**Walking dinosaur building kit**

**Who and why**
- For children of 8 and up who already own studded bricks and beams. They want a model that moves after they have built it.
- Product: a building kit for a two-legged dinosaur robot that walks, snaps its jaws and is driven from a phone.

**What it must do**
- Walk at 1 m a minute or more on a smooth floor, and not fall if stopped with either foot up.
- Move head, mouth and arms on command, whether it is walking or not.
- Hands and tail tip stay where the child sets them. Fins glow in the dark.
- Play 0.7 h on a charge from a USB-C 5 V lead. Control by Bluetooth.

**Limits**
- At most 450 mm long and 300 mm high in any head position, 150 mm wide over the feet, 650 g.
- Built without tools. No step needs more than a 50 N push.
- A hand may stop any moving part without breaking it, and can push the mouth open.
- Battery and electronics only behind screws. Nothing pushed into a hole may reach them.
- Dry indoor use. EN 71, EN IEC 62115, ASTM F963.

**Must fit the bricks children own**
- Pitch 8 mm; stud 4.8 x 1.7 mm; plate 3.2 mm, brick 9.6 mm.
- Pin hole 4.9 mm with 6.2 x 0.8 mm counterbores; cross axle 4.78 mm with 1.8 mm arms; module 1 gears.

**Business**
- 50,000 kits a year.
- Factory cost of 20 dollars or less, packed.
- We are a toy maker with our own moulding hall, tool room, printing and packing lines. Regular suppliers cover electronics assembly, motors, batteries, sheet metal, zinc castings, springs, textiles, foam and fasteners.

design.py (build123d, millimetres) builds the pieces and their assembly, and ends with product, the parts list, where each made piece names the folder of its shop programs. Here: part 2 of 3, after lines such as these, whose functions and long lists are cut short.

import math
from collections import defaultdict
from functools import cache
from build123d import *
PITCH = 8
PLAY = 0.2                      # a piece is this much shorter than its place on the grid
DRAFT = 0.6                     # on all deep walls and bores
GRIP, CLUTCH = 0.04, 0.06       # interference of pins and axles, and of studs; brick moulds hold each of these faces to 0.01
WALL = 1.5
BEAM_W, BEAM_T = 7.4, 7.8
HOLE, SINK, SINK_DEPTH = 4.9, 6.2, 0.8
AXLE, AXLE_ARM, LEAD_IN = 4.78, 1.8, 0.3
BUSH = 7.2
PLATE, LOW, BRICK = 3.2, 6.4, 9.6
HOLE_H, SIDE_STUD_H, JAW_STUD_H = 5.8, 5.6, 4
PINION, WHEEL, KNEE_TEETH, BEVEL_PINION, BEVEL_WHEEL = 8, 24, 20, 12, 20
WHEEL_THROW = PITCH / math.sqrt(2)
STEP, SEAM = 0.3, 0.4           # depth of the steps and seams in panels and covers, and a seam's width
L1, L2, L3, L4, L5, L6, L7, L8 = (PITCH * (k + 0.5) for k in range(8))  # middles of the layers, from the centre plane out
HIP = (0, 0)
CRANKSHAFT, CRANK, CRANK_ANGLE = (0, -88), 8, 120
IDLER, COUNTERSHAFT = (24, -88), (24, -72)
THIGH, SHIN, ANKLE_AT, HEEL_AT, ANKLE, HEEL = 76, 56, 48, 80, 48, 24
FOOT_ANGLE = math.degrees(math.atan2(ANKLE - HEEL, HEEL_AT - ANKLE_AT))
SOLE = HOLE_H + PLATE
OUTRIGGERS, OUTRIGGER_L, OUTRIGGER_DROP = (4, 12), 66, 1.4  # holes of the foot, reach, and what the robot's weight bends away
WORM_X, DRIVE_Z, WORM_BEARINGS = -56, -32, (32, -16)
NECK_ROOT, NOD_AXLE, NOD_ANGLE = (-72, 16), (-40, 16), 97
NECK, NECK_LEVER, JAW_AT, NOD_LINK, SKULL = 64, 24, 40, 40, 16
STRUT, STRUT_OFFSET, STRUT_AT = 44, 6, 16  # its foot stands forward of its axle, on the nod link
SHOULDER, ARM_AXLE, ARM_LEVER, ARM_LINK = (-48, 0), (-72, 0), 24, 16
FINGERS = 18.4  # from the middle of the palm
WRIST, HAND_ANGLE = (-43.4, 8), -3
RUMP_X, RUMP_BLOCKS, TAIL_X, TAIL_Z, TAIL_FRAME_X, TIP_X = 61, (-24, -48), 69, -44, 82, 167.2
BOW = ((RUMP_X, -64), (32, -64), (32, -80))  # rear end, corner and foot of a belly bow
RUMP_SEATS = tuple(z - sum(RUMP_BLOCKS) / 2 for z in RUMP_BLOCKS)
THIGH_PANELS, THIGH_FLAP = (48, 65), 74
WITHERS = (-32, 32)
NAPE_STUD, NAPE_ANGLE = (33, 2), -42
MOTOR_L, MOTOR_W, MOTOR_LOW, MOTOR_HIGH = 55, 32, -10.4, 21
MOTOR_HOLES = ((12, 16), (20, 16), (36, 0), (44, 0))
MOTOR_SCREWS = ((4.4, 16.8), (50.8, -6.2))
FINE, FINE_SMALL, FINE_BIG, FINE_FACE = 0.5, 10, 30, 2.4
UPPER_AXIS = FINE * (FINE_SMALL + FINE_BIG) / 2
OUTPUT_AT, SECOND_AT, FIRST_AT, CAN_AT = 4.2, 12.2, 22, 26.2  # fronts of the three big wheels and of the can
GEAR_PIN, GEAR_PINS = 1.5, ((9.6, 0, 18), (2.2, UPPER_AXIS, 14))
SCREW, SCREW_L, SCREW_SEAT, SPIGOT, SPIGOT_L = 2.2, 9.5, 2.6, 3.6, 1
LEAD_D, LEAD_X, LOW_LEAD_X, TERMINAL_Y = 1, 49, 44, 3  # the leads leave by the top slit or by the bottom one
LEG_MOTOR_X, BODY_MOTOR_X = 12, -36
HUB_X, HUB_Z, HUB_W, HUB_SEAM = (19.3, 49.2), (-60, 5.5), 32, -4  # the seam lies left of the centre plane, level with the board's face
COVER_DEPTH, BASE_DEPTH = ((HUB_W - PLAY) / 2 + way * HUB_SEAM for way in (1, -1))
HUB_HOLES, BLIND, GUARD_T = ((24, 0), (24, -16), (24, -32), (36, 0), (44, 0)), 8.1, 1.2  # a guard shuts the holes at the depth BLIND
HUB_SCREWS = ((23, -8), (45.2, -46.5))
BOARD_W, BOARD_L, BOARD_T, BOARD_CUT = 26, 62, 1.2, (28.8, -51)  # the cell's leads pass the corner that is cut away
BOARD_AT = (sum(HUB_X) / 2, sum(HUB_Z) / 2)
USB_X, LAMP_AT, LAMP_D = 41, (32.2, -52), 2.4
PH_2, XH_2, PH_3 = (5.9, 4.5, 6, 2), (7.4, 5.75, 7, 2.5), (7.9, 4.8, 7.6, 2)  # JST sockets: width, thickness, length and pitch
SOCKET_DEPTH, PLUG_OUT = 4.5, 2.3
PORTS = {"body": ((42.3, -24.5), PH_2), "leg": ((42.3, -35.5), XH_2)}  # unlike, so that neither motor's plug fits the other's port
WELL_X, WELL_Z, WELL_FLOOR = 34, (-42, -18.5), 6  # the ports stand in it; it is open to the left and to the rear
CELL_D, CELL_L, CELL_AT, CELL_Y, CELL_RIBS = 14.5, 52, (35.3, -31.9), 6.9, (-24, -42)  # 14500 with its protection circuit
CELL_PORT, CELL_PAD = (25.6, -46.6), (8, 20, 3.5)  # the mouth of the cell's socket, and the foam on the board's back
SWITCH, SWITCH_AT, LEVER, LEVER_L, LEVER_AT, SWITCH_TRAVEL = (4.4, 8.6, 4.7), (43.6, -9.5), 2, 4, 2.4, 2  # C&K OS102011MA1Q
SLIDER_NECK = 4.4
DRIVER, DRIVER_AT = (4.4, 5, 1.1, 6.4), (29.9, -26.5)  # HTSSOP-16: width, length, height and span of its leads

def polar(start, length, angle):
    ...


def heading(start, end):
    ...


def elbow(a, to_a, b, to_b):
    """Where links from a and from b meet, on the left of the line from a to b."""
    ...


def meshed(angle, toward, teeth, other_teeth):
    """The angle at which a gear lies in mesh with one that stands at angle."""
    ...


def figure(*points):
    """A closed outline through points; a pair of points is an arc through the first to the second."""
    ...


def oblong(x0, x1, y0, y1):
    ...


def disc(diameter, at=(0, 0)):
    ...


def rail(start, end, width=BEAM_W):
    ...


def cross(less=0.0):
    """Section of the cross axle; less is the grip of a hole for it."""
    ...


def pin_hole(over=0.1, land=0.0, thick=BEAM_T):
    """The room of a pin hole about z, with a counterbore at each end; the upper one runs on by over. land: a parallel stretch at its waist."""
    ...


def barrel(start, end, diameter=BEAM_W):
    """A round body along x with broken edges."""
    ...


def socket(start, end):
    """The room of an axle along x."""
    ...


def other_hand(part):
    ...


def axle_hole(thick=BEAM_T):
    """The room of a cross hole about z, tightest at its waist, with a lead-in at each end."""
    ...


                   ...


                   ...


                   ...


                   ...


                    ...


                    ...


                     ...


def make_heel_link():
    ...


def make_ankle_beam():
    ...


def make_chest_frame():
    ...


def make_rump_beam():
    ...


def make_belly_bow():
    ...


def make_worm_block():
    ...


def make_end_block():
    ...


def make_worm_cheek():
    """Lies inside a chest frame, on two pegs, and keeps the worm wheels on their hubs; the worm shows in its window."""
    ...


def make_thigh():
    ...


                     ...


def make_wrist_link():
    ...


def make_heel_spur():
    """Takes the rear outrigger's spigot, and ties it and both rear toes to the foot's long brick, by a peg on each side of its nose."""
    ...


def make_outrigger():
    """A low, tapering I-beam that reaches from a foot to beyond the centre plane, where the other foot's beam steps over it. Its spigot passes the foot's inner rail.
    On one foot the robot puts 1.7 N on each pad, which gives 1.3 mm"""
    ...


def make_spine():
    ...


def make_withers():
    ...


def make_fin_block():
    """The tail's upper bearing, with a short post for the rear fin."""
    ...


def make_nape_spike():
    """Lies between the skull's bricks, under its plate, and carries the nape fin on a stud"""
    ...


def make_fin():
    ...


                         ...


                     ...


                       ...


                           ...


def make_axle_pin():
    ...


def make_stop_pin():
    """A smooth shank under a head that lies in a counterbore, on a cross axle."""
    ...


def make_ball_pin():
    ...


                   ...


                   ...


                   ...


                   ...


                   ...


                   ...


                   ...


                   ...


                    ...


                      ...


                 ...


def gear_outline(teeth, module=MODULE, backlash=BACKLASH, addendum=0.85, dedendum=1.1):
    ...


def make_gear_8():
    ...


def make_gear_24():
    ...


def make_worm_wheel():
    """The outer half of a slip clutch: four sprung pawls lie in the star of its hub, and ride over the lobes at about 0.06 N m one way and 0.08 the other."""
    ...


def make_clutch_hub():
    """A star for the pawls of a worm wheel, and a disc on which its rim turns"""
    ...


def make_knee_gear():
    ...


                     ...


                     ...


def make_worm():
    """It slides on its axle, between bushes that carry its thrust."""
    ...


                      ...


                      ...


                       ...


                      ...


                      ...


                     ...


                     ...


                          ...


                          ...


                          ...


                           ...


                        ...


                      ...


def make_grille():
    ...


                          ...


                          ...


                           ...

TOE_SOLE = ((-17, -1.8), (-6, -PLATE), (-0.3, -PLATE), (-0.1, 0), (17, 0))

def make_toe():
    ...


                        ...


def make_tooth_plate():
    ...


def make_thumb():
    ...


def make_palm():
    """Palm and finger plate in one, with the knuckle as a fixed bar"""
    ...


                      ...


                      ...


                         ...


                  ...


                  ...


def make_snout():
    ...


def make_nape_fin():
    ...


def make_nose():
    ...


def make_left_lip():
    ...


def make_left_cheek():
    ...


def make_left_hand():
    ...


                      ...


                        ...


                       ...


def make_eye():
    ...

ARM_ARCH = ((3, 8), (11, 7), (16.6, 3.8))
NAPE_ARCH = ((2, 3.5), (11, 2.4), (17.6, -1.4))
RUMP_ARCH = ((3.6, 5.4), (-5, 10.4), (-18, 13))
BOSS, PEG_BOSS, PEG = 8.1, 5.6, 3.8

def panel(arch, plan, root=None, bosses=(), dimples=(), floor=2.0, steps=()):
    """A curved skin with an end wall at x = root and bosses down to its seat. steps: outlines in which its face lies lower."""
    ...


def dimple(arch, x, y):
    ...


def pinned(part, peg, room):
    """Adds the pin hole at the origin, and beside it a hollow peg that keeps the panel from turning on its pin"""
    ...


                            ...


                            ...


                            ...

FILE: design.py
def make_left_arm_panel():
    plan = figure((-24.4, 3.9), (-11, 3.9), (-11, 3), (2, 3), (2, 3.9), (8, 3.9), (10.4, 7), (6.4, 12.6), (-10, 16.6), (-24.4, 16.6))
    with BuildPart() as piece:
        add(panel(ARM_ARCH, plan, -24.4, dimples=[dimple(ARM_ARCH, -13, 9)], floor=0.4))
        extrude(Pos(0, 0, BEAM_T) * rail((-PITCH, 0), (0, 0), BOSS + 0.2), -BEAM_T, taper=DRAFT)
    return pinned(piece.part, (-PITCH, 0), 6)


def make_right_nape_panel():
    """The lower half of the neck strut: its foot, a sleeve for its axle and the nape's skin"""
    plan = figure((6, 4.4), (10, 4.4), (10, 2.4), (22, 2.4), (22, 4.4), (35.4, 4.4), (37.4, 8.2), (33.4, 12.6), (14, 17.6), (6, 17.6))
    foot, seat, mouth = (0, -STRUT_OFFSET), STRUT - 4.5 * PITCH, STRUT - 2.5 * PITCH
    with BuildPart() as piece:
        add(panel(NAPE_ARCH, plan, 6, dimples=[dimple(NAPE_ARCH, 14, 9.6)], floor=-3.4))
        extrude(disc(BEAM_W, foot), BEAM_T / 2, both=True, taper=DRAFT)
        extrude(rail(foot, (seat - 1.4, -1.4), 4), 2.2, both=True)
        extrude(oblong(10, 22, 2, 4.4), 2.6)
        add([barrel(seat - 2.4, mouth - 7, BUSH - 0.2), barrel(mouth - PITCH, mouth)])
        revolve(figure((mouth - PITCH, 0), (mouth - PITCH, 2.45), (mouth, 2.55), (mouth, 0)), Axis.X, mode=Mode.SUBTRACT)
        add(socket(seat, mouth - 7), mode=Mode.SUBTRACT)
        add(Pos(*foot) * axle_hole(), mode=Mode.SUBTRACT)
    return piece.part


def make_rump_panel():
    half = max(RUMP_SEATS)
    plan = figure((-34, -18), (-16, -18), (-15, -16.8), (15, -16.8), (16, -18), (34, -18), (37.4, -15), (37.4, -13), (23, 1.4), (half + 5, 3.6), (-half - 5, 3.6), (-23, 1.4), (-37.4, -13), (-37.4, -15))
    with BuildPart() as piece:
        add(panel(RUMP_ARCH, plan, None, [(BOSS, (x, -0.4)) for x in (-half, half)], [dimple(RUMP_ARCH, x, -13.6) for x in (-half, half)], steps=[oblong(-SEAM / 2, SEAM / 2, -19, -4)]))
        for x in (-half, half):
            extrude(Pos(x, 0, 6) * disc(SINK), 8, taper=-DRAFT, mode=Mode.SUBTRACT)
            extrude(Pos(x, 0) * cross(GRIP), BEAM_T, mode=Mode.SUBTRACT)
    return piece.part


def make_right_long_panel(): return other_hand(make_left_long_panel())
def make_right_back_panel(): return other_hand(make_left_back_panel())
def make_right_loin_panel(): return other_hand(make_left_loin_panel())
def make_right_arm_panel(): return other_hand(make_left_arm_panel())
def make_left_nape_panel(): return other_hand(make_right_nape_panel())


# ---------------------------------------------------------------- motor unit and hub: half shells, parted at z = 0
def half_shell(x0, x1, y0, y1, depth, holes, screws, cover, ribs=(), deep=BEAM_T):
    """An open box from z = 0 up, with deep bosses for pin holes in its back and posts for screws: a cover takes their heads, a base their threads.
    A spigot on each post of the base pilots the cover. ribs: (x0, x1, y0, y1, z)."""
    def outline(less):
        with BuildSketch() as sketch:
            with Locations(((x0 + x1) / 2, (y0 + y1) / 2)):
                RectangleRounded(x1 - x0 - 2 * less, y1 - y0 - 2 * less, 2.5 - less)
        return sketch.sketch

    def tie(at, radius, z):
        """The rib from a boss to the walls that it stands close to."""
        span = lambda v, low, high: (low + 1 if v - radius - low < 2 * WALL else v - 0.6 * radius, high - 1 if high - v - radius < 2 * WALL else v + 0.6 * radius)
        return *span(at[0], x0, x1), *span(at[1], y0, y1), z

    bosses = [(at, BEAM_W / 2 + 0.1 + deep - BEAM_T, depth - deep) for at in holes] + [(at, 3.3 if cover else SCREW, 0) for at in screws]
    pairs = [(a[0], b[0], a[1] - 2, a[1] + 2, depth - deep) for a in holes for b in holes if b == (a[0] + PITCH, a[1])]
    with BuildPart() as box:
        extrude(outline(0), depth, taper=DRAFT)
        extrude(outline(WALL), depth - WALL, taper=DRAFT, mode=Mode.SUBTRACT)
        for at, radius, z in bosses:
            extrude(Pos(0, 0, z) * disc(2 * radius, at), depth - z - 1, taper=-DRAFT)
        for *sides, z in (*(tie(*boss) for boss in bosses), *pairs, *ribs):
            extrude(Pos(0, 0, z) * oblong(*sides), depth - z - 1, taper=-DRAFT)
        with Locations(*((*at, depth - BEAM_T / 2) for at in holes)):
            add(pin_hole(0.5), rotation=(180, 0, 0), mode=Mode.SUBTRACT)
        for at in screws:
            if cover:
                extrude(Pos(0, 0, SCREW_SEAT) * disc(4.5, at), depth, taper=-DRAFT, mode=Mode.SUBTRACT)
                extrude(disc(SCREW + 0.2, at), depth, mode=Mode.SUBTRACT)
                extrude(disc(SPIGOT + GRIP, at), SPIGOT_L + 0.1, mode=Mode.SUBTRACT)
            else:
                extrude(disc(SPIGOT, at), LEAD_IN - SPIGOT_L)
                extrude(Pos(0, 0, LEAD_IN - SPIGOT_L) * disc(SPIGOT, at), -LEAD_IN, taper=45)
                extrude(Pos(0, 0, -SPIGOT_L) * disc(0.8 * SCREW, at), SCREW_L, taper=DRAFT, mode=Mode.SUBTRACT)
    return box.part


MOTOR_SLITS = [(x - 0.45 * LEAD_D, x + 0.45 * LEAD_D, y - 1.9, y + 1.9, TERMINAL_Y + LEAD_D) for x, y in ((LEAD_X, MOTOR_HIGH), (LOW_LEAD_X, MOTOR_LOW))]  # they grip the leads, and relieve the solder joints


def motor_shell(cover):
    depth, (first, second), can_end = (MOTOR_W - PLAY) / 2, GEAR_PINS, CAN_AT + 25.1
    ribs = [(1, OUTPUT_AT - 0.2, -5.1, 5.1, 0), (1, OUTPUT_AT - 0.2, UPPER_AXIS - 2, UPPER_AXIS + 5.6, 0), (SECOND_AT + FINE_FACE + 0.2, second[0] + second[2] + 1.2, 7, 12.4, 0),
            (CAN_AT - 1.5, CAN_AT - 0.1, MOTOR_LOW + 1, MOTOR_HIGH - 1, 0), (CAN_AT - 1, first[0] + first[2] + 1.2, -2, 2.4, 0), (can_end, MOTOR_L - 1, 3, 17, 0),
            (6, 10, 15, MOTOR_HIGH - 1, depth - BEAM_T), (22, CAN_AT - 1, 14, MOTOR_HIGH - 1, depth - BEAM_T), (14.8, 17.4, 12, 15, depth - BEAM_T)]
    seats = [(-1, OUTPUT_AT, BUSH + PLAY, 0), (CAN_AT - 2.6, CAN_AT + 1, 6.05, UPPER_AXIS), (can_end - 1, can_end + 2, 10.05, UPPER_AXIS)]
    seats += [(x - 0.1, x + length + 0.1, GEAR_PIN + play, y) for (x, y, length), play in zip(GEAR_PINS, (PLAY / 2, 0.02))]  # the long pin turns, the short one stands
    with BuildPart() as shell_:
        add(half_shell(0, MOTOR_L, MOTOR_LOW, MOTOR_HIGH, depth, MOTOR_HOLES, MOTOR_SCREWS, cover, ribs))
        for start, end, diameter, y in seats:
            mouth = diameter / 2 + LEAD_IN
            for outline in (disc(diameter, (y, 0)), figure((y - mouth, 0), (y + mouth, 0), (y + mouth - 0.5, 0.5), (y - mouth + 0.5, 0.5))):
                extrude(Plane.YZ.offset(start) * outline, end - start, mode=Mode.SUBTRACT)
        for *sides, height in MOTOR_SLITS:
            extrude(oblong(*sides), height, taper=DRAFT, mode=Mode.SUBTRACT)
    return shell_.part


def make_motor_cover(): return motor_shell(cover=True)
def make_motor_base(): return other_hand(motor_shell(cover=False))


def fine_gear(teeth, start, end):
    return Pos(0, 0, start) * gear_outline(teeth, FINE, 0.14, 1, 1.25), end - start


def cluster_gear(length):
    """A wheel at z = 0 with a long pinion on it."""
    with BuildPart() as gear:
        extrude(*fine_gear(FINE_BIG, 0, FINE_FACE))
        extrude(*fine_gear(FINE_SMALL, -length, 2 * FINE_FACE - length))
        extrude(disc(6), 2 * FINE_FACE - length, taper=DRAFT)
        extrude(disc(GEAR_PIN + PLAY), 12, both=True, mode=Mode.SUBTRACT)
    return gear.part


def make_first_gear(): return cluster_gear(FIRST_AT - SECOND_AT)
def make_second_gear(): return cluster_gear(SECOND_AT - OUTPUT_AT)


def make_output_gear():
    with BuildPart() as gear:
        extrude(*fine_gear(FINE_BIG, OUTPUT_AT, OUTPUT_AT + FINE_FACE))
        revolve(Plane.XZ * figure((0, 0.2), (BUSH / 2 - 0.05, 0.2), (BUSH / 2, OUTPUT_AT), (BUSH / 2, OUTPUT_AT + FINE_FACE), (3.4, 9.4), (2, 9.4), (1.9, SECOND_AT - 0.2), (0, SECOND_AT - 0.2)), Axis.Z)
        extrude(cross(GRIP), PITCH + 0.1, mode=Mode.SUBTRACT)
        extrude(Pos(0, 0, GEAR_PINS[0][0]) * disc(GEAR_PIN - GRIP / 2), 4, mode=Mode.SUBTRACT)
        extrude(Pos(0, 0, SECOND_AT - 0.2 - LEAD_IN) * disc(GEAR_PIN - GRIP / 2), LEAD_IN, taper=-45, mode=Mode.SUBTRACT)
    return gear.part


def make_motor_pinion():
    with BuildPart() as gear:
        extrude(*fine_gear(FINE_SMALL, -0.4, FINE_FACE))
        extrude(disc(2 - CLUTCH), 4, both=True, mode=Mode.SUBTRACT)
    return gear.part


SLIDER_ROOM = (SLIDER_NECK + SWITCH_TRAVEL + PLAY) / 2
COVER_WINDOWS = [(USB_X - 4.8, USB_X + 4.8, HUB_Z[0] - 1, HUB_Z[0] + 2, 3.5),
                 (HUB_X[1] - 2, HUB_X[1] + 1, SWITCH_AT[1] - SLIDER_ROOM - 0.2, SWITCH_AT[1] + SLIDER_ROOM + 0.2, LEVER_AT + SLIDER_NECK / 2 + PLAY)]


def well(more=0.0):
    return oblong(WELL_X - more, HUB_X[1] + 1, WELL_Z[0] - more, WELL_Z[1] + more)


def make_hub_cover():
    """With a well for the motor ports, and windows for the USB-C socket, the slider and the light pipe."""
    x, z = HUB_SCREWS[0]
    ribs = [(WELL_X - WALL, HUB_X[1] - 1, WELL_Z[0] - WALL, WELL_Z[1] + WALL, WELL_FLOOR - WALL), (x - 0.1, x + 1.3, z - 5, z + 5, COVER_DEPTH - BLIND)]
    with BuildPart() as cover:
        add(half_shell(*HUB_X, *HUB_Z, COVER_DEPTH, HUB_HOLES, HUB_SCREWS, True, ribs, BLIND))
        extrude(Pos(0, 0, WELL_FLOOR) * well(), COVER_DEPTH, taper=-DRAFT, mode=Mode.SUBTRACT)
        for at, (width, thick, *_) in PORTS.values():
            with Locations((*at, WELL_FLOOR)):
                Box(width + 2 * PLAY, thick + 2 * PLAY, 4, mode=Mode.SUBTRACT)
        for *sides, height in COVER_WINDOWS:
            extrude(oblong(*sides), height, taper=2, mode=Mode.SUBTRACT)
        extrude(Pos(0, 0, COVER_DEPTH - 2) * disc(LAMP_D, LAMP_AT), 3, mode=Mode.SUBTRACT)
    return cover.part


def make_hub_base():
    """With a cradle and an end stop for the cell, which lies clear of the pin holes, and ledges that carry the board at its screws and beside its sockets."""
    (front, rear), axis, (x, z) = HUB_X, CELL_Y - HUB_SEAM, HUB_SCREWS[0]
    ribs = [(front + 1, rear - 1, at - 0.6, at + 0.6, BASE_DEPTH - BLIND + PLAY) for at in CELL_RIBS] + [(x - 0.6, x + 0.6, z - 5, z + 5, BASE_DEPTH - BLIND)]
    ribs += [(u - 0.6, u + 0.6, v - 3.1, v + 3.1, BOARD_T) for u, v in HUB_SCREWS]
    ribs += [(rear - 4, rear - 1, at - 0.6, at + 0.6, BOARD_T) for at in (-18, -30)] + [(front + 1, front + 3, CELL_RIBS[1] - 0.6, CELL_RIBS[1] + 0.6, BOARD_T)]
    stop = CELL_AT[1] + CELL_L / 2 + PLAY
    ribs += [(HUB_HOLES[3][0] - 1, HUB_HOLES[3][0] + 1, stop, stop + 2, BASE_DEPTH - BLIND + PLAY)]
    with BuildPart() as base:
        add(half_shell(*HUB_X, *HUB_Z, BASE_DEPTH, HUB_HOLES, HUB_SCREWS, False, ribs, BLIND))
        extrude(Plane.XZ.offset(-CELL_AT[1]) * disc(CELL_D + PLAY / 2, (CELL_AT[0], axis)), CELL_L / 2, both=True, mode=Mode.SUBTRACT)
    return other_hand(base.part)


def make_hole_guard():
    """Cemented over the inner ends of a hub shell's bosses, so that no pin, axle or nail gets into the hub."""
    room, edge = WALL + 0.25, BEAM_W / 2 + PLAY
    front, rear, top, (x, z) = HUB_X[0] + room, HUB_X[1] - room, HUB_Z[1] - room, HUB_HOLES[2]
    with BuildSketch() as plan:
        add(figure((front, top), (front, z - edge), (x + edge, z - edge), (x + edge, -edge), (rear, -edge), (rear, top)))
        fillet(plan.vertices(), 1)
        add(rail(HUB_SCREWS[0], (front - 1, HUB_SCREWS[0][1]), 6.9), mode=Mode.SUBTRACT)
    with BuildPart() as guard:
        extrude(plan.sketch, GUARD_T)
    return guard.part


def make_slider():
    """The knob of the power switch, drawn from the middle of that switch: pressed on its lever, with a neck that runs in the cover's wall."""
    inner, outer = HUB_X[1] - WALL - PLAY - SWITCH_AT[0], HUB_X[1] + PLAY - SWITCH_AT[0]
    face, half = outer + 1.8, SLIDER_NECK / 2
    ribs = [point for y in (1, 3.4, 5.8) for point in ((face, y), (face + 0.7, y + 0.8), (face, y + 1.6))]
    pad = figure((outer, -6.5), (face, -6.5), *ribs, (face, 8.6), (face + 1.6, 10.4), (face + 1.6, 11.5), (outer, 11.5))
    with BuildPart() as slider:
        for outline in (oblong(inner - 1.2, inner, -4, 4), oblong(inner - 1, outer + 1, -half, half), pad):
            extrude(outline, half, both=True)
        extrude(Pos(0, 0, half) * pad, COVER_DEPTH - WALL - LEVER_AT - half, taper=DRAFT)
        extrude(Plane.YZ * oblong(*[way * (LEVER - GRIP) / 2 for way in (-1, 1)] * 2), SWITCH[0] / 2 + LEVER_L, mode=Mode.SUBTRACT)
    return slider.part


def make_light_pipe():
    """Along x from the board's face; its shoulder bears inside the cover."""
    start, end, r = 1.5, COVER_DEPTH, (LAMP_D + GRIP) / 2
    with BuildPart() as pipe:
        revolve(figure((start, 0), (start, 1.6), (end - WALL, 1.6), (end - WALL, r), (end - 0.2, r), (end, r - 0.2), (end, 0)), Axis.X)
    return pipe.part


def make_board():
    """It is notched round the two screw posts, and clamped there between the shells."""
    (x, y), w, h = (cut - middle for cut, middle in zip(BOARD_CUT, BOARD_AT)), BOARD_W / 2, BOARD_L / 2
    with BuildSketch() as plan:
        add(figure((-w, h), (-w, y), (x, y), (x, -h), (w, -h), (w, h)))
        fillet(plan.vertices(), 1)
        for u, v in ((x - BOARD_AT[0], z - BOARD_AT[1]) for x, z in HUB_SCREWS):
            add(rail((u, v), (2 * u, v), 2 * SCREW + 2 * PLAY), mode=Mode.SUBTRACT)
    with BuildPart() as board:
        extrude(plan.sketch, BOARD_T)
    return board.part


# ---------------------------------------------------------------- bought pieces
def make_motor_can():
    """Size 130: the front face at z = 0, the shaft toward -z."""
    with BuildPart() as can:
        with BuildSketch():
            Circle(10)
            Rectangle(15, 20, mode=Mode.INTERSECT)
        extrude(amount=25)
        extrude(disc(6), -1.6)
        extrude(disc(10), 27)
        with Locations(*((-7.5, y, LEAD_X - CAN_AT) for y in (-TERMINAL_Y, TERMINAL_Y))):
            Box(2, 1.6, 0.4)
        extrude(Pos(0, 0, -2) * disc(2.06), 28, mode=Mode.SUBTRACT)
        extrude(Pos(0, 0, 2) * disc(13.2), 18, mode=Mode.SUBTRACT)
    return can.part


def make_motor_rotor():
    with BuildPart() as rotor:
        extrude(Pos(0, 0, -8) * disc(2), 33.8)
        extrude(Pos(0, 0, 2.1) * disc(12.6), 17.8)
    return rotor.part


def wafer(width, thick, long, _):
    """A socket on z = 0, open toward +z."""
    with BuildPart() as body:
        Box(width, thick, long, align=(Align.CENTER, Align.CENTER, Align.MIN))
        with Locations((0, 0, long)):
            Box(width - 1.3 - GRIP, thick - 1.2 - GRIP, 2 * SOCKET_DEPTH, mode=Mode.SUBTRACT)
    return body.part


def housing(width, thick, long, _):
    """The plug for that socket, as it sits in it."""
    with BuildPart() as body:
        with Locations((0, 0, long + PLUG_OUT)):
            Box(width - 1.3, thick - 1.2, SOCKET_DEPTH + PLUG_OUT, align=(Align.CENTER, Align.CENTER, Align.MAX))
            Box(width - 0.1, thick - 0.3, 0.8, align=(Align.CENTER, Align.CENTER, Align.MAX))
    return body.part


def make_body_socket(): return wafer(*PH_2)
def make_body_plug(): return housing(*PH_2)
def make_leg_socket(): return wafer(*XH_2)
def make_leg_plug(): return housing(*XH_2)
def make_cell_socket(): return wafer(*PH_3)
def make_cell_plug(): return housing(*PH_3)


def dowel(length):
    with BuildPart() as piece:
        extrude(disc(GEAR_PIN), length)
    return piece.part


def make_long_gear_pin(): return dowel(GEAR_PINS[0][2])
def make_short_gear_pin(): return dowel(GEAR_PINS[1][2])


def make_screw():
    with BuildPart() as screw:
        revolve(Plane.XZ * figure((0, -SCREW_L), (0.2, -SCREW_L), (SCREW / 2, 0.8 * SCREW - SCREW_L), (SCREW / 2, 0), (2.1, 0), (2.1, 1.06), (1.4, 1.8), (0, 1.8)), Axis.Z)
        with Locations((0, 0, 1.8)):
            Box(2.2, 0.5, 2, mode=Mode.SUBTRACT)
            Box(0.5, 2.2, 2, mode=Mode.SUBTRACT)
    return screw.part


def make_switch():
    """It stands on the board at z = 0, with its lever toward +x."""
    with BuildPart() as body:
        Box(*SWITCH, align=(Align.CENTER, Align.CENTER, Align.MIN))
        with Locations((0, 0, LEVER_AT)):
            Box(2.3, 4 + SWITCH_TRAVEL, 2.7, mode=Mode.SUBTRACT)
            Box(SWITCH[0], LEVER + SWITCH_TRAVEL + PLAY, LEVER + 0.1, align=(Align.MIN, Align.CENTER, Align.CENTER), mode=Mode.SUBTRACT)
    return body.part


def make_switch_lever():
    with BuildPart() as lever:
        Box(2.2, 4, 2.6)
        Box(SWITCH[0] / 2 + LEVER_L, LEVER, LEVER, align=(Align.MIN, Align.CENTER, Align.CENTER))
    return lever.part


def make_cell():
    with BuildPart() as cell:
        add(barrel(-CELL_L / 2, CELL_L / 2, CELL_D))
    return cell.part


def make_motor_driver():
    width, length, height, span = DRIVER
    with BuildPart() as chip:
        Box(width, length, height, align=(Align.CENTER, Align.CENTER, Align.MIN))
        Box(span, length - PLAY, 0.2, align=(Align.CENTER, Align.CENTER, Align.MIN))
    return chip.part


def make_foam_pad():
    with BuildPart() as pad:
        Box(*CELL_PAD, align=(Align.CENTER, Align.CENTER, Align.MAX))
    return pad.part


# ---------------------------------------------------------------- the pose
LEFT, RIGHT = -1, 1  # the sides, along y
HAND = {LEFT: "left", RIGHT: "right"}


def leg_pose(side):
    """Crank pin, knee, the shin's angle, ankle and the foot's angle; the cranks stand half a turn apart."""
    crank_pin = polar(CRANKSHAFT, CRANK, CRANK_ANGLE + 90 * (1 + side))
    knee = elbow(crank_pin, SHIN, HIP, THIGH)
    shin = heading(knee, crank_pin)
    return crank_pin, knee, shin, polar(polar(knee, ANKLE_AT, shin), ANKLE, shin - 90), shin + FOOT_ANGLE


HEIGHT = -min(polar(polar(ankle, x - 3 * PITCH, foot), z - HOLE_H, foot + 90)[1] for *_, ankle, foot in map(leg_pose, HAND) for x, z in TOE_SOLE[1:3])  # of the hip

NOD_PIN = polar(NOD_AXLE, CRANK, NOD_ANGLE)
NECK_PIN = elbow(NECK_ROOT, NECK_LEVER, NOD_PIN, NOD_LINK)
NECK_ANGLE = heading(NECK_ROOT, NECK_PIN)
HEAD_PIN, JAW_PIN = polar(NECK_ROOT, NECK, NECK_ANGLE), polar(NECK_ROOT, JAW_AT, NECK_ANGLE)
STRUT_FOOT = polar(NECK_PIN, STRUT_AT, heading(NECK_PIN, NOD_PIN))
STRUT_PIN = elbow(HEAD_PIN, SKULL, STRUT_FOOT, math.hypot(STRUT, STRUT_OFFSET))
STRUT_ANGLE = heading(STRUT_FOOT, STRUT_PIN) + heading((0, 0), (STRUT, STRUT_OFFSET))

WORM_ANGLE = WHEEL * NOD_ANGLE + 90
FRONT_GEAR_ANGLE = 180 - NOD_ANGLE + 180 / WHEEL
ARM_WHEEL_ANGLE = (meshed(FRONT_GEAR_ANGLE, -90, WHEEL, PINION) - 10) % (360 / PINION) + 10
WHEEL_PIN = polar(ARM_AXLE, WHEEL_THROW, ARM_WHEEL_ANGLE + 45)
ARM_PIN = elbow(SHOULDER, ARM_LEVER, WHEEL_PIN, ARM_LINK)
ARM_ANGLE = heading(ARM_PIN, SHOULDER)
WRIST_PIN = polar(polar(SHOULDER, WRIST[0], ARM_ANGLE), WRIST[1], ARM_ANGLE + 90)

IDLER_ANGLE = meshed(CRANK_ANGLE, 0, WHEEL, WHEEL)
COUNTER_ANGLE = meshed(IDLER_ANGLE, 90, WHEEL, PINION)


def frame(at, turn=0.0, y=0.0):
    """At (x, z), turned as seen from the left."""
    return Pos(at[0], y, at[1]) * Rot(0, -turn, 0)


def flat(at, y, turn=0.0):
    """For a piece with its holes across the body."""
    return frame(at, turn, y) * Rot(90, 0, 0)


def facing(side, at, out, turn=0.0):
    """For a piece that looks outward from its seat."""
    return frame(at, turn, side * out) * Rot(-90 * side, 0, 0)


def across(at, y, way=1, turn=0.0):
    """For a pin, axle or bush across the body; a pin's long end points along way."""
    return frame(at, turn, y) * Rot(0, 0, 90 * way)


# ---------------------------------------------------------------- building
RED, BLACK, GREY, DARK, WHITE, BLUE, TAN, YELLOW, GLOW, GREEN, CLEAR = "Red", "Black", "Grey", "Dark", "White", "Blue", "Tan", "Yellow", "Glowing", "Green", "Clear"
# Glowing and green pieces are translucent, and the glowing ones hold a phosphor
FINISH = {RED: "#d3171a plastic", BLACK: "#1c1c1e plastic", GREY: "#b7babd plastic", DARK: "#66696c plastic", WHITE: "#f1f1ee plastic", BLUE: "#1d5bc9 plastic",
          TAN: "#dccb9e plastic", YELLOW: "#e6b414 plastic", GLOW: "#3d92f0 plastic", GREEN: "#8fe06a plastic", CLEAR: "clear"}
MOTOR, SLIDE_SWITCH = "130 DC motor 3.7 V 3 W 8100 rpm, knurled shaft 2 x 8", "slide switch OS102011MA1Q 12 V 0.1 A"
BOUGHT = {
    make_motor_can: {"bought": MOTOR, "finish": "zinc steel", "grams": 12},
    make_motor_rotor: {"bought": MOTOR, "finish": "steel", "grams": 6},
    make_long_gear_pin: {"bought": f"ISO2338 {GEAR_PIN}x{GEAR_PINS[0][2]}"},
    make_short_gear_pin: {"bought": f"ISO2338 {GEAR_PIN}x{GEAR_PINS[1][2]}"},
    make_screw: {"bought": f"TAPPING {SCREW}x{SCREW_L}"},
    **{maker: {"bought": f"JST {name}", "finish": "white plastic", "material": "PA6", "grams": 0.2} for maker, name in (
        (make_body_socket, "B2B-PH-K socket 2 A"), (make_body_plug, "PHR-2 plug 2 A"), (make_leg_socket, "B2B-XH-A socket 3 A"), (make_leg_plug, "XHP-2 plug 3 A"),
        (make_cell_socket, "S3B-PH-K socket 2 A"), (make_cell_plug, "PHR-3 plug 2 A"))},
    make_switch: {"bought": SLIDE_SWITCH, "finish": "zinc steel", "grams": 0.3},
    make_switch_lever: {"bought": SLIDE_SWITCH, "finish": "black plastic", "material": "PA6", "grams": 0.05},
    make_cell: {"bought": "Li-ion cell 14500 3.7 V 500 mAh 5C in a steel can, with protection circuit and 10k thermistor", "finish": "blue plastic", "grams": 17},
    make_motor_driver: {"bought": "DRV8833PWPR twin H-bridge 2.7 to 10.8 V 1.5 A with current limits, HTSSOP-16", "finish": "black plastic", "grams": 0.06},
    make_foam_pad: {"bought": "self-adhesive PU foam pad 8 x 20 x 3.5", "finish": "black plastic", "material": "foam", "grams": 0.05},
}
NYLON = (make_worm, make_clutch_hub, make_gear_8, make_bevel_12, make_second_gear, make_motor_pinion)  # these run on acetal wheels
POLYCARBONATE = (make_light_pipe, make_fin)  # a stud would crack it, so the eyes, the nape fin and the tail blade are of clear ABS (MABS)
STUB_HOLDERS = (make_spine, make_withers, make_fin_block)  # their stubs are cross axles
ACETAL = ("pin", "axle", "gear", "wheel", "bevel", "outrigger")  # what springs, runs or slides
SNAP, TIGHT, CROSSED = ("snap", HOLE / 2), ("press", HOLE / 2), ("press", (AXLE - GRIP) / 2)  # a join, and the radius of its hole
PIN_LAYERS = {make_friction_pin: {-1: SNAP, 0: SNAP}, make_smooth_pin: {-1: SNAP, 0: SNAP}, make_long_pin: {-1: SNAP, 0: TIGHT, 1: SNAP}, make_long_pivot_pin: {-1: SNAP, 0: TIGHT, 1: SNAP},
              make_axle_pin: {-1: CROSSED, 0: SNAP}, make_stop_pin: {-1: CROSSED}, make_ball_pin: {0: TIGHT, 1: SNAP}, make_outrigger: {0: TIGHT, 1: CROSSED}}
UP, DOWN, FRONT, BACK = (0, 0, 1), (0, 0, -1), (-1, 0, 0), (1, 0, 0)

makers, colours, places = {}, {}, defaultdict(list)
bodies, joins, order = {"torso": []}, [], []


def toward(side):
    return 0, side, 0


def material(maker):
    if maker in NYLON:
        return "PA6"
    if maker in POLYCARBONATE:
        return "PC"
    return "acetal (POM)" if maker in STUB_HOLDERS or set(ACETAL) & set(maker.__name__.split("_")) else "ABS"


class Group:
    """Pieces that are put together aside, in this order, and then fitted as one."""

    def __init__(self, name, body="torso", place=Location()):
        self.name, self.body, self.place, self.steps = name, body, Pos(0, 0, HEIGHT) * place, []

    def step(self, copies, way, first=None):
        """They come from way; first: a short move by which they would leave their place before they go that way."""
        turned = lambda move: [round(v, 5) for v in (self.place * Pos(*move)).position - self.place.position]
        route = {"path": [turned(first), [80 * v for v in turned(way)]]} if first else {"from": turned(way), "travel": 150}
        self.steps.append({"put": copies, **route} if self.steps else {"put": copies})

    def add(self, colour, maker, where, on=(), body=None, join="press"):
        piece = f"{colour} {maker.__name__[5:].replace('_', ' ')}".strip().capitalize()
        makers[piece], colours[piece] = maker, colour
        places[piece].append(self.place * where)
        copy = f"{piece}-{len(places[piece])}"
        bodies.setdefault(body or self.body, []).append(copy)
        joins.extend([copy, other, join] for other in ([on] if isinstance(on, str) else on))
        return copy

    def put(self, colour, maker, where, way=UP, **more):
        """One copy, or one at each place of a list; on: the copies whose studs or holes it is pressed onto."""
        copies = [self.add(colour, maker, one, **more) for one in (where if isinstance(where, list) else [where])]
        for copy in copies:
            self.step([copy], way)
        return copies if isinstance(where, list) else copies[0]

    def fit(self, group, way=UP, first=None):
        order.append({"group": group.name, "steps": group.steps})
        self.step(["@" + group.name], way, first)


named, motor_frames = {}, {}  # the copies that joints, gears and stops speak of


def motor_unit(name, place, angle):
    """The motor and its three stages of 3 : 1 in a two-part case. Each shaft is laid by itself into the open base, and its gears roll into mesh"""
    axial = lambda x, z, turn=0.0: Pos(x, 0, z) * Rot(0, 90, 0) * Rot(0, 0, turn)
    second = meshed(angle, 180, FINE_BIG, FINE_SMALL)
    first = meshed(second, 0, FINE_BIG, FINE_SMALL)
    motor = Group(f"{name} motor with pinion", place=place)
    can = axial(CAN_AT, UPPER_AXIS, 0 if name == "leg" else 180)  # the leads of both units leave into the gap between them
    named[name, "can"], named[name, "rotor"] = motor.add("", make_motor_can, can), motor.add("", make_motor_rotor, can, body=f"{name} rotor")
    motor.step([named[name, "can"], named[name, "rotor"]], UP)
    named[name, "pinion"] = motor.put(WHITE, make_motor_pinion, axial(FIRST_AT, UPPER_AXIS, meshed(first, 180, FINE_BIG, FINE_SMALL)), FRONT, on=named[name, "rotor"], body=f"{name} rotor")
    lower, upper = Group(f"{name} output shaft", f"{name} output", place), Group(f"{name} second shaft", place=place)
    named[name, "output"] = lower.put(WHITE, make_output_gear, axial(0, 0, angle))
    lower.put("", make_long_gear_pin, axial(*GEAR_PINS[0][:2]), BACK, on=named[name, "output"])
    named[name, "first"] = lower.put(WHITE, make_first_gear, axial(FIRST_AT, 0, first), BACK, body=f"{name} first gear")
    upper.put("", make_short_gear_pin, axial(*GEAR_PINS[1][:2]))
    named[name, "second"] = upper.put(WHITE, make_second_gear, axial(SECOND_AT, UPPER_AXIS, second), FRONT, body=f"{name} second gear")
    unit = Group(f"{name} motor unit", place=place)
    unit.put(GREY, make_motor_base, facing(RIGHT, (0, 0), 0))
    for shaft in (lower, upper, motor):
        unit.fit(shaft, toward(LEFT))
    unit.put(GREY, make_motor_cover, facing(LEFT, (0, 0), 0), toward(LEFT))
    unit.put("", make_screw, [flat(at, -SCREW_SEAT) for at in MOTOR_SCREWS], toward(LEFT))
    motor_frames[name] = unit.place
    return unit


def drive(name, place, wheel_angle, axle_maker, axle_at):
    """A motor unit with its axle and bevel pinion, whose apex lies 12 before the unit on the leg drive and 20 on the body's."""
    angle = 180 - 180 / BEVEL_PINION - wheel_angle * BEVEL_WHEEL / BEVEL_PINION
    apex = LEG_MOTOR_X - COUNTERSHAFT[0] if name == "leg" else WORM_X - BODY_MOTOR_X
    group = Group(f"{name} drive", f"{name} output", place)
    group.fit(motor_unit(name, place, angle))
    group.put(BLACK, axle_maker, Pos(axle_at, 0, 0) * Rot(angle, 0, 0), FRONT)
    if name == "body":
        group.put(GREY, make_bush, Pos(-4.1, 0, 0) * Rot(angle, 0, 0), FRONT)
    named[name, "bevel"] = group.put(TAN, make_bevel_12, Pos(apex, 0, 0) * Rot(0, 90, 0) * Rot(0, 0, angle), FRONT)
    return group, angle


def body_drive():
    """The second motor turns the upright worm through a bevel pair"""
    place = frame((BODY_MOTOR_X, DRIVE_Z))
    group, angle = drive("body", place, WORM_ANGLE, make_axle_6, -2 * PITCH)
    for colour, maker, x in ((YELLOW, make_half_bush, -14.4), (GREY, make_bush, -20.3), (GREY, make_bush, -28.2)):
        group.put(colour, maker, Pos(x, 0, 0) * Rot(angle, 0, 0), FRONT)
    group.put(DARK, make_end_block, flat((NECK_ROOT[0] - BODY_MOTOR_X, 0), 0, 90), FRONT, body="torso")
    return group


def worm_shaft():
    shaft, (top, low) = Group("worm shaft", "worm shaft"), WORM_BEARINGS
    upright = lambda z: Pos(WORM_X, 0, z) * Rot(0, 0, WORM_ANGLE) * Rot(0, -90, 0)
    shaft.put(BLACK, make_axle_8, upright(top - 3.5 * PITCH))
    named["worm"] = shaft.put(GREY, make_worm, upright(NOD_AXLE[1]))
    shaft.put(BLACK, make_bush, [upright(z) for z in (4, -4)], DOWN)
    for z, way in ((top, UP), (low, DOWN)):
        shaft.put(GREY, make_half_bush, upright(z - way[2] * 5.8), way)
        shaft.put(RED, make_worm_block, flat((WORM_X, z), 0), way, body="torso")
    shaft.put(GREY, make_half_bush, upright(low - 6), DOWN)
    named["worm bevel"] = shaft.put(TAN, make_bevel_20, Pos(WORM_X, 0, DRIVE_Z) * Rot(0, 0, WORM_ANGLE), DOWN)
    return shaft


def on_board(at, height=0.0):
    """For a piece that stands on the board's face."""
    return flat(at, HUB_SEAM - height)

def hub():
    """Board and cell in a two-part case. Nothing is soldered in it: switch and sockets stand on the board, and the cell has a plug"""
    group, circuit, lid, near, far = Group("hub"), Group("board with sockets"), Group("hub lid"), toward(LEFT), toward(RIGHT)
    board = circuit.put("", make_board, on_board(BOARD_AT, -BOARD_T))
    for (name, (at, _)), maker in zip(PORTS.items(), (make_body_socket, make_leg_socket)):
        named[name, "port"] = circuit.put("", maker, on_board(at), near, on=board, join="solder")
    circuit.put("", make_motor_driver, on_board(DRIVER_AT), near, on=board, join="solder")
    side_entry = on_board(CELL_PORT, PH_3[1] / 2) * Rot(90, 0, 0) * Pos(0, 0, -PH_3[2])
    cell_port = circuit.put("", make_cell_socket, side_entry, near, on=board, join="solder")
    lever = on_board((SWITCH_AT[0], SWITCH_AT[1] + SWITCH_TRAVEL / 2), LEVER_AT)
    named["switch"] = circuit.add("", make_switch, on_board(SWITCH_AT), on=board, join="solder")
    named["lever"] = circuit.add("", make_switch_lever, lever, body="power switch")
    circuit.step([named["switch"], named["lever"]], near)
    circuit.put(DARK, make_slider, lever, BACK, on=named["lever"], body="power switch")
    circuit.put("", make_foam_pad, on_board(CELL_AT, -BOARD_T), far, on=board, join="glue")
    inside = HUB_W / 2 - PLAY / 2 - BLIND
    cover = lid.put(GREY, make_hub_cover, facing(LEFT, (0, 0), -HUB_SEAM))
    lid.put(GREY, make_hole_guard, flat((0, 0), GUARD_T - inside), far, on=cover, join="glue")
    lid.put(CLEAR, make_light_pipe, across(LAMP_AT, HUB_SEAM, LEFT), far, on=cover)
    base = group.put(GREY, make_hub_base, facing(RIGHT, (0, 0), HUB_SEAM))
    group.put(GREY, make_hole_guard, flat((0, 0), inside), near, on=base, join="glue")
    group.put("", make_cell, frame(CELL_AT, 90, CELL_Y), near)
    group.fit(circuit, near)
    group.put("", make_cell_plug, side_entry, DOWN, on=cell_port)
    group.fit(lid, near)
    group.put("", make_screw, [on_board(at, SCREW_SEAT) for at in HUB_SCREWS], near)
    return group


def chest_side(side):
    """A chest frame with its worm cheek and the shoulder's axle."""
    hand, inward = HAND[side], toward(-side)
    group = Group(f"{hand} chest side")
    carrier = group.put(BLACK, make_chest_frame, flat((0, 0), side * L2))
    group.put(GREY, make_worm_cheek, facing(side, (WORM_X, NOD_AXLE[1]), PITCH - PLAY / 2, 90 + 90 * side), inward, on=carrier)
    group.put(TAN, make_axle_6, across(SHOULDER, side * 3 * PITCH, 1, ARM_ANGLE), toward(side), body=f"{hand} arm")
    group.put(BLACK, make_bush, across(SHOULDER, side * L1, 1, ARM_ANGLE), inward, body=f"{hand} arm")
    return group


def chest(robot):
    """The body drive between the chest frames. The left frame goes onto two pressed axles; the others are pushed through afterwards, one at a time."""
    near, (top, low) = toward(LEFT), WORM_BEARINGS
    axles = lambda *points: robot.put(BLACK, make_axle_4, [across(at, 0) for at in points], near)
    robot.fit(chest_side(RIGHT))
    axles((NECK_ROOT[0], low))
    robot.fit(body_drive(), near)
    robot.fit(worm_shaft(), near, first=(0, 0, 3.6))
    axles((WORM_X + PITCH, low))
    robot.put(BLACK, make_axle_8, across(ARM_AXLE, 0, 1, ARM_WHEEL_ANGLE), near, body="arm wheels")
    robot.put(GREY, make_half_bush, across(ARM_AXLE, RIGHT * 4, 1, ARM_WHEEL_ANGLE), near, body="arm wheels")
    named["arm wheels"] = robot.put(DARK, make_gear_8, flat(ARM_AXLE, 0, ARM_WHEEL_ANGLE), near, body="arm wheels")
    for body, at, angle in (("front gear", NECK_ROOT, FRONT_GEAR_ANGLE), ("nod crank", NOD_AXLE, NOD_ANGLE)):
        clutch = Group(f"{body} clutch", body)
        star = clutch.put(GREY, make_clutch_hub, flat(at, 0, angle))
        named[body] = clutch.put(GREY, make_worm_wheel, flat(at, 0, angle), toward(RIGHT), on=star)
        robot.put(BLACK, make_axle_6, across(at, 0, 1, angle), near, body=body)
        robot.fit(clutch, near)
    robot.put(GREY, make_half_bush, across(ARM_AXLE, LEFT * 4, 1, ARM_WHEEL_ANGLE), near, body="arm wheels")
    robot.fit(chest_side(LEFT), near)
    axles((NECK_ROOT[0], low - PITCH), (WORM_X - PITCH, low), (WORM_X - PITCH, top), (WORM_X + PITCH, top))
    robot.fit(back())
    axles((-PITCH, 0), (PITCH, 0))
    named["withers"] = robot.put(RED, make_withers, flat(WITHERS, 0))
    axles(WITHERS)


def leg_gears(robot):
    """Countershaft, idler and crankshaft stand in the right wall"""
    near = toward(LEFT)
    robot.put(GREY, make_axle_10, across(CRANKSHAFT, 0, 1, CRANK_ANGLE), near, body="crankshaft")
    named["crankshaft"] = robot.put(BLACK, make_gear_24, flat(CRANKSHAFT, L3, CRANK_ANGLE), near, body="crankshaft")
    robot.put(GREY, make_axle_9, across(IDLER, 0, 1, IDLER_ANGLE), near, body="idler")
    named["idler"], named["inner idler"] = robot.put(BLACK, make_gear_24, [flat(IDLER, layer, IDLER_ANGLE) for layer in (L3, L2)], near, body="idler")
    robot.put(GREY, make_axle_9, across(COUNTERSHAFT, 0, 1, COUNTER_ANGLE), near, body="countershaft")
    named["countershaft"] = robot.put(DARK, make_gear_8, flat(COUNTERSHAFT, L2, COUNTER_ANGLE), near, body="countershaft")
    named["counter bevel"] = robot.put(TAN, make_bevel_20, facing(RIGHT, COUNTERSHAFT, 0, COUNTER_ANGLE), near, body="countershaft")


def side_wall(robot, side):
    """Bricks, straps and three uprights go on in layers. Each long pin is pushed home by itself, and no piece meets more than five pins."""
    hand, inward, outward = HAND[side], toward(-side), toward(side)
    front, rear = -3 * PITCH, 3 * PITCH

    def pins(group, colour, maker, points, way, layer=3, long_end=-side):
        group.put(colour, maker, [across(at, side * layer * PITCH, long_end) for at in points], way)

    bricks = Group(f"{hand} brick wall")
    below = bricks.put(DARK, make_holed_brick_8, Pos(0, side * L3, -2 * PITCH - HOLE_H))
    bricks.put(RED, make_low_brick_1x8, Pos(0, side * L3, -2 * PITCH - HOLE_H - LOW), DOWN, on=below)
    below = bricks.put(RED, make_low_brick_1x8, Pos(0, side * L3, -HOLE_H - LOW), on=below)
    below = bricks.put(GREY, make_holed_brick_8, Pos(0, side * L3, -HOLE_H), on=below)
    for x, turn in ((-2 * PITCH, 0), (3 * PITCH, 180)):
        bricks.put(RED, make_slope_1x4, Pos(x, side * L3, BRICK - HOLE_H) * Rot(0, 0, turn), on=below)
    pins(robot, BLACK, make_friction_pin, [(-16, 0), (SHOULDER[0] + PITCH, 0)], outward, 2)
    robot.fit(bricks, outward)
    pins(robot, BLUE, make_long_pin, [(x, z) for x in (front, rear) for z in (0, -16)], outward)
    robot.put(GREY, make_beam_7, flat((front, DRIVE_Z), side * L3), outward)
    pins(robot, BLUE, make_long_pin, [(0, DRIVE_Z), (rear, DRIVE_Z)], outward)
    pins(robot, BLACK, make_friction_pin, [(0, -16)], outward)

    middle = Group(f"{hand} middle upright")
    middle.put(BLACK, make_beam_12, flat(HIP, side * L4, -90))
    pins(middle, BLACK, make_friction_pin, [(0, -40), (0, -48), (0, -64)], inward)
    pins(middle, BLUE, make_long_pin, [(0, -56)], inward)
    for colour, maker, at in ((DARK, make_beam_7, (front, -40)), (BLACK, make_beam_7, (front, -48)), (BLACK, make_beam_7, (front, -56)), (BLACK, make_beam_11, (-48, -64))):
        middle.put(colour, maker, flat(at, side * L3), inward)
    robot.fit(middle, outward)
    pins(robot, BLACK, make_friction_pin, [(front, -40), (front, -48), (rear, -56), (-48, -64)], outward)
    pins(robot, BLUE, make_friction_pin, [(rear, -64)], outward)
    fore = Group(f"{hand} front upright")
    fore.put(GREY, make_beam_11, flat((front, 0), side * L4, -90))
    pins(fore, BLUE, make_long_pin, [(front, -72)], inward)
    fore.put(BLACK, make_beam_3, flat((-40, -72), side * L3), inward)
    robot.fit(fore, outward)
    robot.put(GREY, make_beam_12, flat((rear, 0), side * L4, -90), outward)

    pins(robot, BLUE, make_long_pin, [(NECK_ROOT[0], DRIVE_Z)], outward, 2, side)
    robot.put(RED, make_beam_2, [flat(SHOULDER, side * L3), flat((NECK_ROOT[0], DRIVE_Z), side * L3, 90)], outward)
    robot.put(RED, make_beam_6, flat((NECK_ROOT[0], DRIVE_Z), side * L4, heading((NECK_ROOT[0], DRIVE_Z), (-48, -64))), outward)
    pins(robot, BLACK, make_friction_pin, [(x, -40) for x in (-16, -8, 8, 16)], outward)
    robot.put(GREY, make_beam_2, [flat((x, -40), side * L4) for x in (-16, 8)], outward)
    pins(robot, BLACK, make_long_pin, [(8, -56), (16, -56)], outward, 3, side)
    robot.put(BLACK, make_beam_2, flat((8, -56), side * L4), outward)
    robot.put(BLACK, make_beam_6, flat((-16, -56), side * L5), outward)


def rump(robot):
    """Rump beams, belly bows and the tail's bearings. The motors are plugged in from the left, with the rump panel still off."""
    for side in (RIGHT, LEFT):
        outward = toward(side)
        robot.put(BLUE, make_friction_pin, [across(at, side * 2 * PITCH) for at in HUB_HOLES[-2:]], outward)
        named["rump", side] = robot.put(RED, make_rump_beam, flat((0, 0), side * L3), outward)
    for z, maker, turn in zip(RUMP_BLOCKS, (make_fin_block, make_end_block), (0, 180)):
        named["rump block", z] = robot.put(BLACK, maker, flat((TAIL_X, z), 0, turn), BACK)
        robot.put(BLUE, make_axle_6, across((RUMP_X, z), 0), toward(LEFT))
        robot.put(BLACK, make_axle_7, across((RUMP_X - PITCH, z), 0), toward(LEFT))
    for (name, (at, _)), maker in zip(PORTS.items(), (make_body_plug, make_leg_plug)):
        robot.put("", maker, on_board(at), toward(LEFT), on=named[name, "port"])
    for side in (RIGHT, LEFT):
        outward = toward(side)
        robot.put(BLACK, make_axle_pin, [across(at, side * 3 * PITCH, -side) for at in BOW[:2]], outward)
        robot.put(RED, make_belly_bow, flat((0, 0), side * (L4 - PITCH / 4)), outward)
        for colour, maker in ((RED, make_axle_2), (WHITE, make_bush)):
            robot.put(colour, maker, across(BOW[2], side * 4 * PITCH), outward)
        robot.put(RED, make_rump_panel, facing(side, (RUMP_X - PITCH, sum(RUMP_BLOCKS) / 2), L3 + 2.1, 90 * side), outward)


def foot_rail(hand, name, place, y, toe_at, brick_maker, plate_maker, sole_colour, body):
    rail_, middle = Group(f"{hand} {name} rail", body, place), 3 * PITCH
    sole = rail_.put(sole_colour, plate_maker, Pos(middle, y, -SOLE))
    parts = named[hand, name] = [rail_.put(DARK, brick_maker, Pos(middle, y, -HOLE_H), on=sole)]
    parts += rail_.put(DARK, make_toe, [Pos(middle, y, -HOLE_H) * Rot(0, 0, turn) * Pos(toe_at - middle, 0, 0) for turn in (0, 180)], on=sole)
    rail_.put(RED, plate_maker, Pos(middle, y, BRICK - HOLE_H), on=parts)
    return rail_


def leg(side):
    """Shin, ankle beam, heel link and foot are one stiff triangle; the thigh hangs it from the hip."""
    hand, inward, outward = HAND[side], toward(-side), toward(side)
    crank_pin, knee, shin_angle, ankle, foot_angle = leg_pose(side)
    foot, body = frame(ankle, foot_angle), f"{hand} shin"
    hole = lambda k: ((k - 3) * PITCH, 0)
    group = Group(f"{hand} leg", body, foot)
    group.fit(foot_rail(hand, "inner", foot, side * L6, hole(0)[0], make_holed_brick_8, make_plate_1x12, GREY, body))
    group.put(BLACK, make_friction_pin, [across(hole(k), side * 6 * PITCH) for k in (1, 11)], outward)
    group.put(BLACK, make_axle_pin, across(hole(8), side * 6 * PITCH, -side), outward)
    for colour, maker, where in ((BLACK, make_ankle_beam, flat(hole(3), side * L7)), (BLACK, make_beam_3, flat(hole(5), side * L7)),
                                 (RED, make_heel_link, flat(polar(hole(8), HEEL, 90 - FOOT_ANGLE), side * L7, -90 - FOOT_ANGLE))):
        group.put(colour, maker, where, outward)
    group.put(BLUE, make_long_pin, [across(hole(k), side * 7 * PITCH, -side) for k in (3, 6, 7)], outward)
    spur = group.put(WHITE, make_heel_spur, flat(hole(OUTRIGGERS[1]), side * L7), outward, on=named[hand, "inner"][0])
    group.put(GREY, make_outrigger, [across(hole(k), side * 5 * PITCH, side) * Rot(90, 0, 0) for k in OUTRIGGERS], inward)
    group.put(BLACK, make_friction_pin, [across(hole(k), side * 7 * PITCH) for k in (2, 10)], outward)
    group.fit(foot_rail(hand, "outer", foot, side * L8, hole(2)[0], make_holed_brick_4, make_plate_1x8, DARK, body), outward)
    joins.append([spur, named[hand, "outer"][-1], "press"])

    shin = Group(f"{hand} shin", body, frame(knee, shin_angle))
    bar = shin.put(BLACK, make_holed_brick_12, Pos(5 * PITCH, side * L6, HOLE_H) * Rot(180, 0, 0))
    shin.put(RED, make_slope_1x2, Pos(0, side * L6, HOLE_H - BRICK) * Rot(180, 0, 0), DOWN, on=bar)
    shin.put(RED, make_axle_pin, [across((u, 0), side * 6 * PITCH, -side) for u in (ANKLE_AT, HEEL_AT)], outward)
    group.fit(shin, inward)

    place, body = frame(knee, heading(knee, HIP)), f"{hand} thigh"
    thigh, (front, rear), seat = Group(body, body, place), THIGH_PANELS, 5 * PITCH + PLAY / 2
    thigh.put(RED, make_thigh, flat((0, 0), side * L5))
    thigh.put(BLACK, make_axle_5, Pos(front / 2, side * L5, 0), FRONT)
    thigh.put(RED, make_knee_eye, flat((0, 0), side * L5), FRONT)
    thigh.put(BLACK, make_axle_3, across((0, 0), side * L6), outward)
    thigh.put(BLACK, make_friction_pin, [across(at, side * 5 * PITCH) for at in ((THIGH_FLAP, -PITCH), (rear, PITCH))], outward)
    thigh.put(RED, PANELS["arm"][-side], facing(side, (THIGH_FLAP, -PITCH), seat), outward)
    thigh.put(GLOW, PANELS["long"][side], facing(side, (rear, PITCH), seat), outward)
    thigh.put(RED, make_beam_2, flat((front, 0), side * L6, 90), outward)
    thigh.put(BLACK, make_long_pin, across((front, PITCH), side * 6 * PITCH, -side), outward)
    thigh.put(RED, PANELS["long"][side], facing(side, (front, PITCH), seat + PITCH), outward)
    group.fit(thigh, inward)
    group.put(GREY, make_knee_gear, foot.inverse() * place * flat((0, 0), side * L7), outward, body=body)
    return group


PANELS = {"long": {LEFT: make_left_long_panel, RIGHT: make_right_long_panel}, "arm": {LEFT: make_left_arm_panel, RIGHT: make_right_arm_panel},
          "nape": {LEFT: make_left_nape_panel, RIGHT: make_right_nape_panel}, "back": {LEFT: make_left_back_panel, RIGHT: make_right_back_panel},
          "loin": {LEFT: make_left_loin_panel, RIGHT: make_right_loin_panel}}


def arm(side):
    hand, inward, outward = HAND[side], toward(-side), toward(side)
    paw, seat = Group(f"{hand} hand", f"{hand} hand", frame(WRIST_PIN, HAND_ANGLE)), 5 * PITCH + PLAY / 2
    wrist = named["wrist plate", side] = paw.put(GREY, make_wrist_plate, facing(side, (0, 0), seat))
    palm = paw.put(RED, make_palm, facing(side, (-15, 4), seat + PLATE), outward, on=wrist)
    paw.put(WHITE, make_thumb, facing(side, (-19, 12), seat), inward, on=palm)
    paw.put(WHITE, make_tooth_plate, facing(side, (-15 - FINGERS, 4), seat), inward, on=palm)
    named["back of hand", side] = paw.put(RED, make_left_hand if side == LEFT else make_right_hand, facing(side, (-15, 4), seat + 2 * PLATE), outward, on=palm)
    group = Group(f"{hand} arm", f"{hand} arm", frame(SHOULDER, ARM_ANGLE))
    named["arm beam", side] = group.put(RED, make_arm_beam, flat((0, 0), side * L6, 180))
    group.put(BLACK, make_friction_pin, [across((-k * PITCH, 0), side * 6 * PITCH) for k in (1, 4)], outward)
    named["arm panel", side] = group.put(RED, PANELS["arm"][side], facing(side, (-PITCH, 0), seat + PITCH), outward)
    group.put(GREY, make_wrist_link, flat((0, 0), side * L7), outward)
    named["wrist pin", side] = group.put(GREY, make_ball_pin, across(WRIST, side * 7 * PITCH, -side), outward)
    group.fit(paw, inward)
    return group


def head():
    group, top = Group("head", "head", frame(HEAD_PIN, heading(HEAD_PIN, STRUT_PIN))), BRICK - HOLE_H
    teeth, floor = SIDE_STUD_H - HOLE_H, top + PLATE
    spike = group.put(RED, make_nape_spike, flat((0, 0), 0))
    group.put(GREY, make_axle_4, across((PITCH, 0), 0), toward(LEFT))
    skull = []
    for side in HAND:
        group.put(GREY, make_half_bush, across((PITCH, 0), side * 6), toward(side))
        skull.append(group.put(RED, make_holed_brick_4, Pos(PITCH, side * L2, -HOLE_H), toward(side)))
    roof_plate = group.put(RED, make_plate_4x4, Pos(PITCH, 0, top), on=skull)
    tie = group.put(RED, make_low_brick_2x6, Pos(0, 0, floor), on=roof_plate)
    muzzle_plate = group.put(RED, make_plate_2x6, Pos(-4 * PITCH, 0, top), DOWN, on=tie)
    muzzle = group.put(RED, make_stud_brick_2x6, Pos(-4 * PITCH, 0, -HOLE_H), DOWN, on=muzzle_plate)
    group.put(WHITE, make_nose, Pos(0, 0, floor), on=muzzle_plate)
    group.put(WHITE, make_snout, Pos(-7 * PITCH, 0, teeth + PITCH / 2) * Rot(0, -90, 0), FRONT, on=muzzle)
    cheeks = {side: group.put(RED, make_cheek_brick, Pos(PITCH / 2, side * L2, floor) * Rot(0, 0, 90 + 90 * side), on=roof_plate) for side in HAND}
    brow = group.put(RED, make_eye_brick, Pos(-2 * PITCH, 0, floor + LOW), on=tie)
    pate = group.put(RED, make_low_brick_2x3, Pos(PITCH / 2, 0, floor + LOW), on=tie)
    group.put(RED, make_crown, Pos(-2.5 * PITCH, 0, floor + LOW + BRICK), on=brow)
    group.put(RED, make_crest, Pos(-PITCH / 2, 0, floor + 2 * LOW), on=pate)
    group.put(RED, make_curved_slope, Pos(PITCH, 0, floor + 2 * LOW), on=pate)
    group.put(RED, make_tile_1x2, [Pos(-PITCH, side * L2, floor + LOW + BRICK) for side in HAND], on=brow)
    group.put(GLOW, make_nape_fin, frame(NAPE_STUD, NAPE_ANGLE), (math.sin(math.radians(-NAPE_ANGLE)), 0, math.cos(math.radians(NAPE_ANGLE))), on=spike)
    for side, lip_maker, cheek_maker in ((LEFT, make_left_lip, make_left_cheek), (RIGHT, make_right_lip, make_right_cheek)):
        outward = toward(side)
        gum = group.put(RED, make_plate_1x6, facing(side, (-4 * PITCH, teeth), PITCH), outward, on=muzzle)
        rows = group.put(WHITE, make_tooth_plate, [facing(side, (-k * 2 * PITCH, teeth), PITCH + PLATE, 90) for k in (1, 2, 3)], outward, on=gum)
        lip = group.put(RED, lip_maker, facing(side, (0, teeth), PITCH + 2 * PLATE), outward, on=rows[:2])
        group.put(WHITE, make_tile_1x1, facing(side, (-6.5 * PITCH, teeth), PITCH + 2 * PLATE), outward, on=rows[2])
        group.put(RED, make_grille, facing(side, (-5 * PITCH, teeth + 1.8), PITCH + 3 * PLATE), outward, on=lip)
        group.put(RED, cheek_maker, facing(side, (0, floor + SIDE_STUD_H), 2 * PITCH), outward, on=cheeks[side])
        group.put(GREEN, make_eye, facing(side, (-1.5 * PITCH, floor + LOW + SIDE_STUD_H), 2 * PITCH), outward, on=brow)
        group.put(GREY, make_smooth_pin, [across((x, 0), side * 2 * PITCH) for x in (0, SKULL)], outward)
    return group
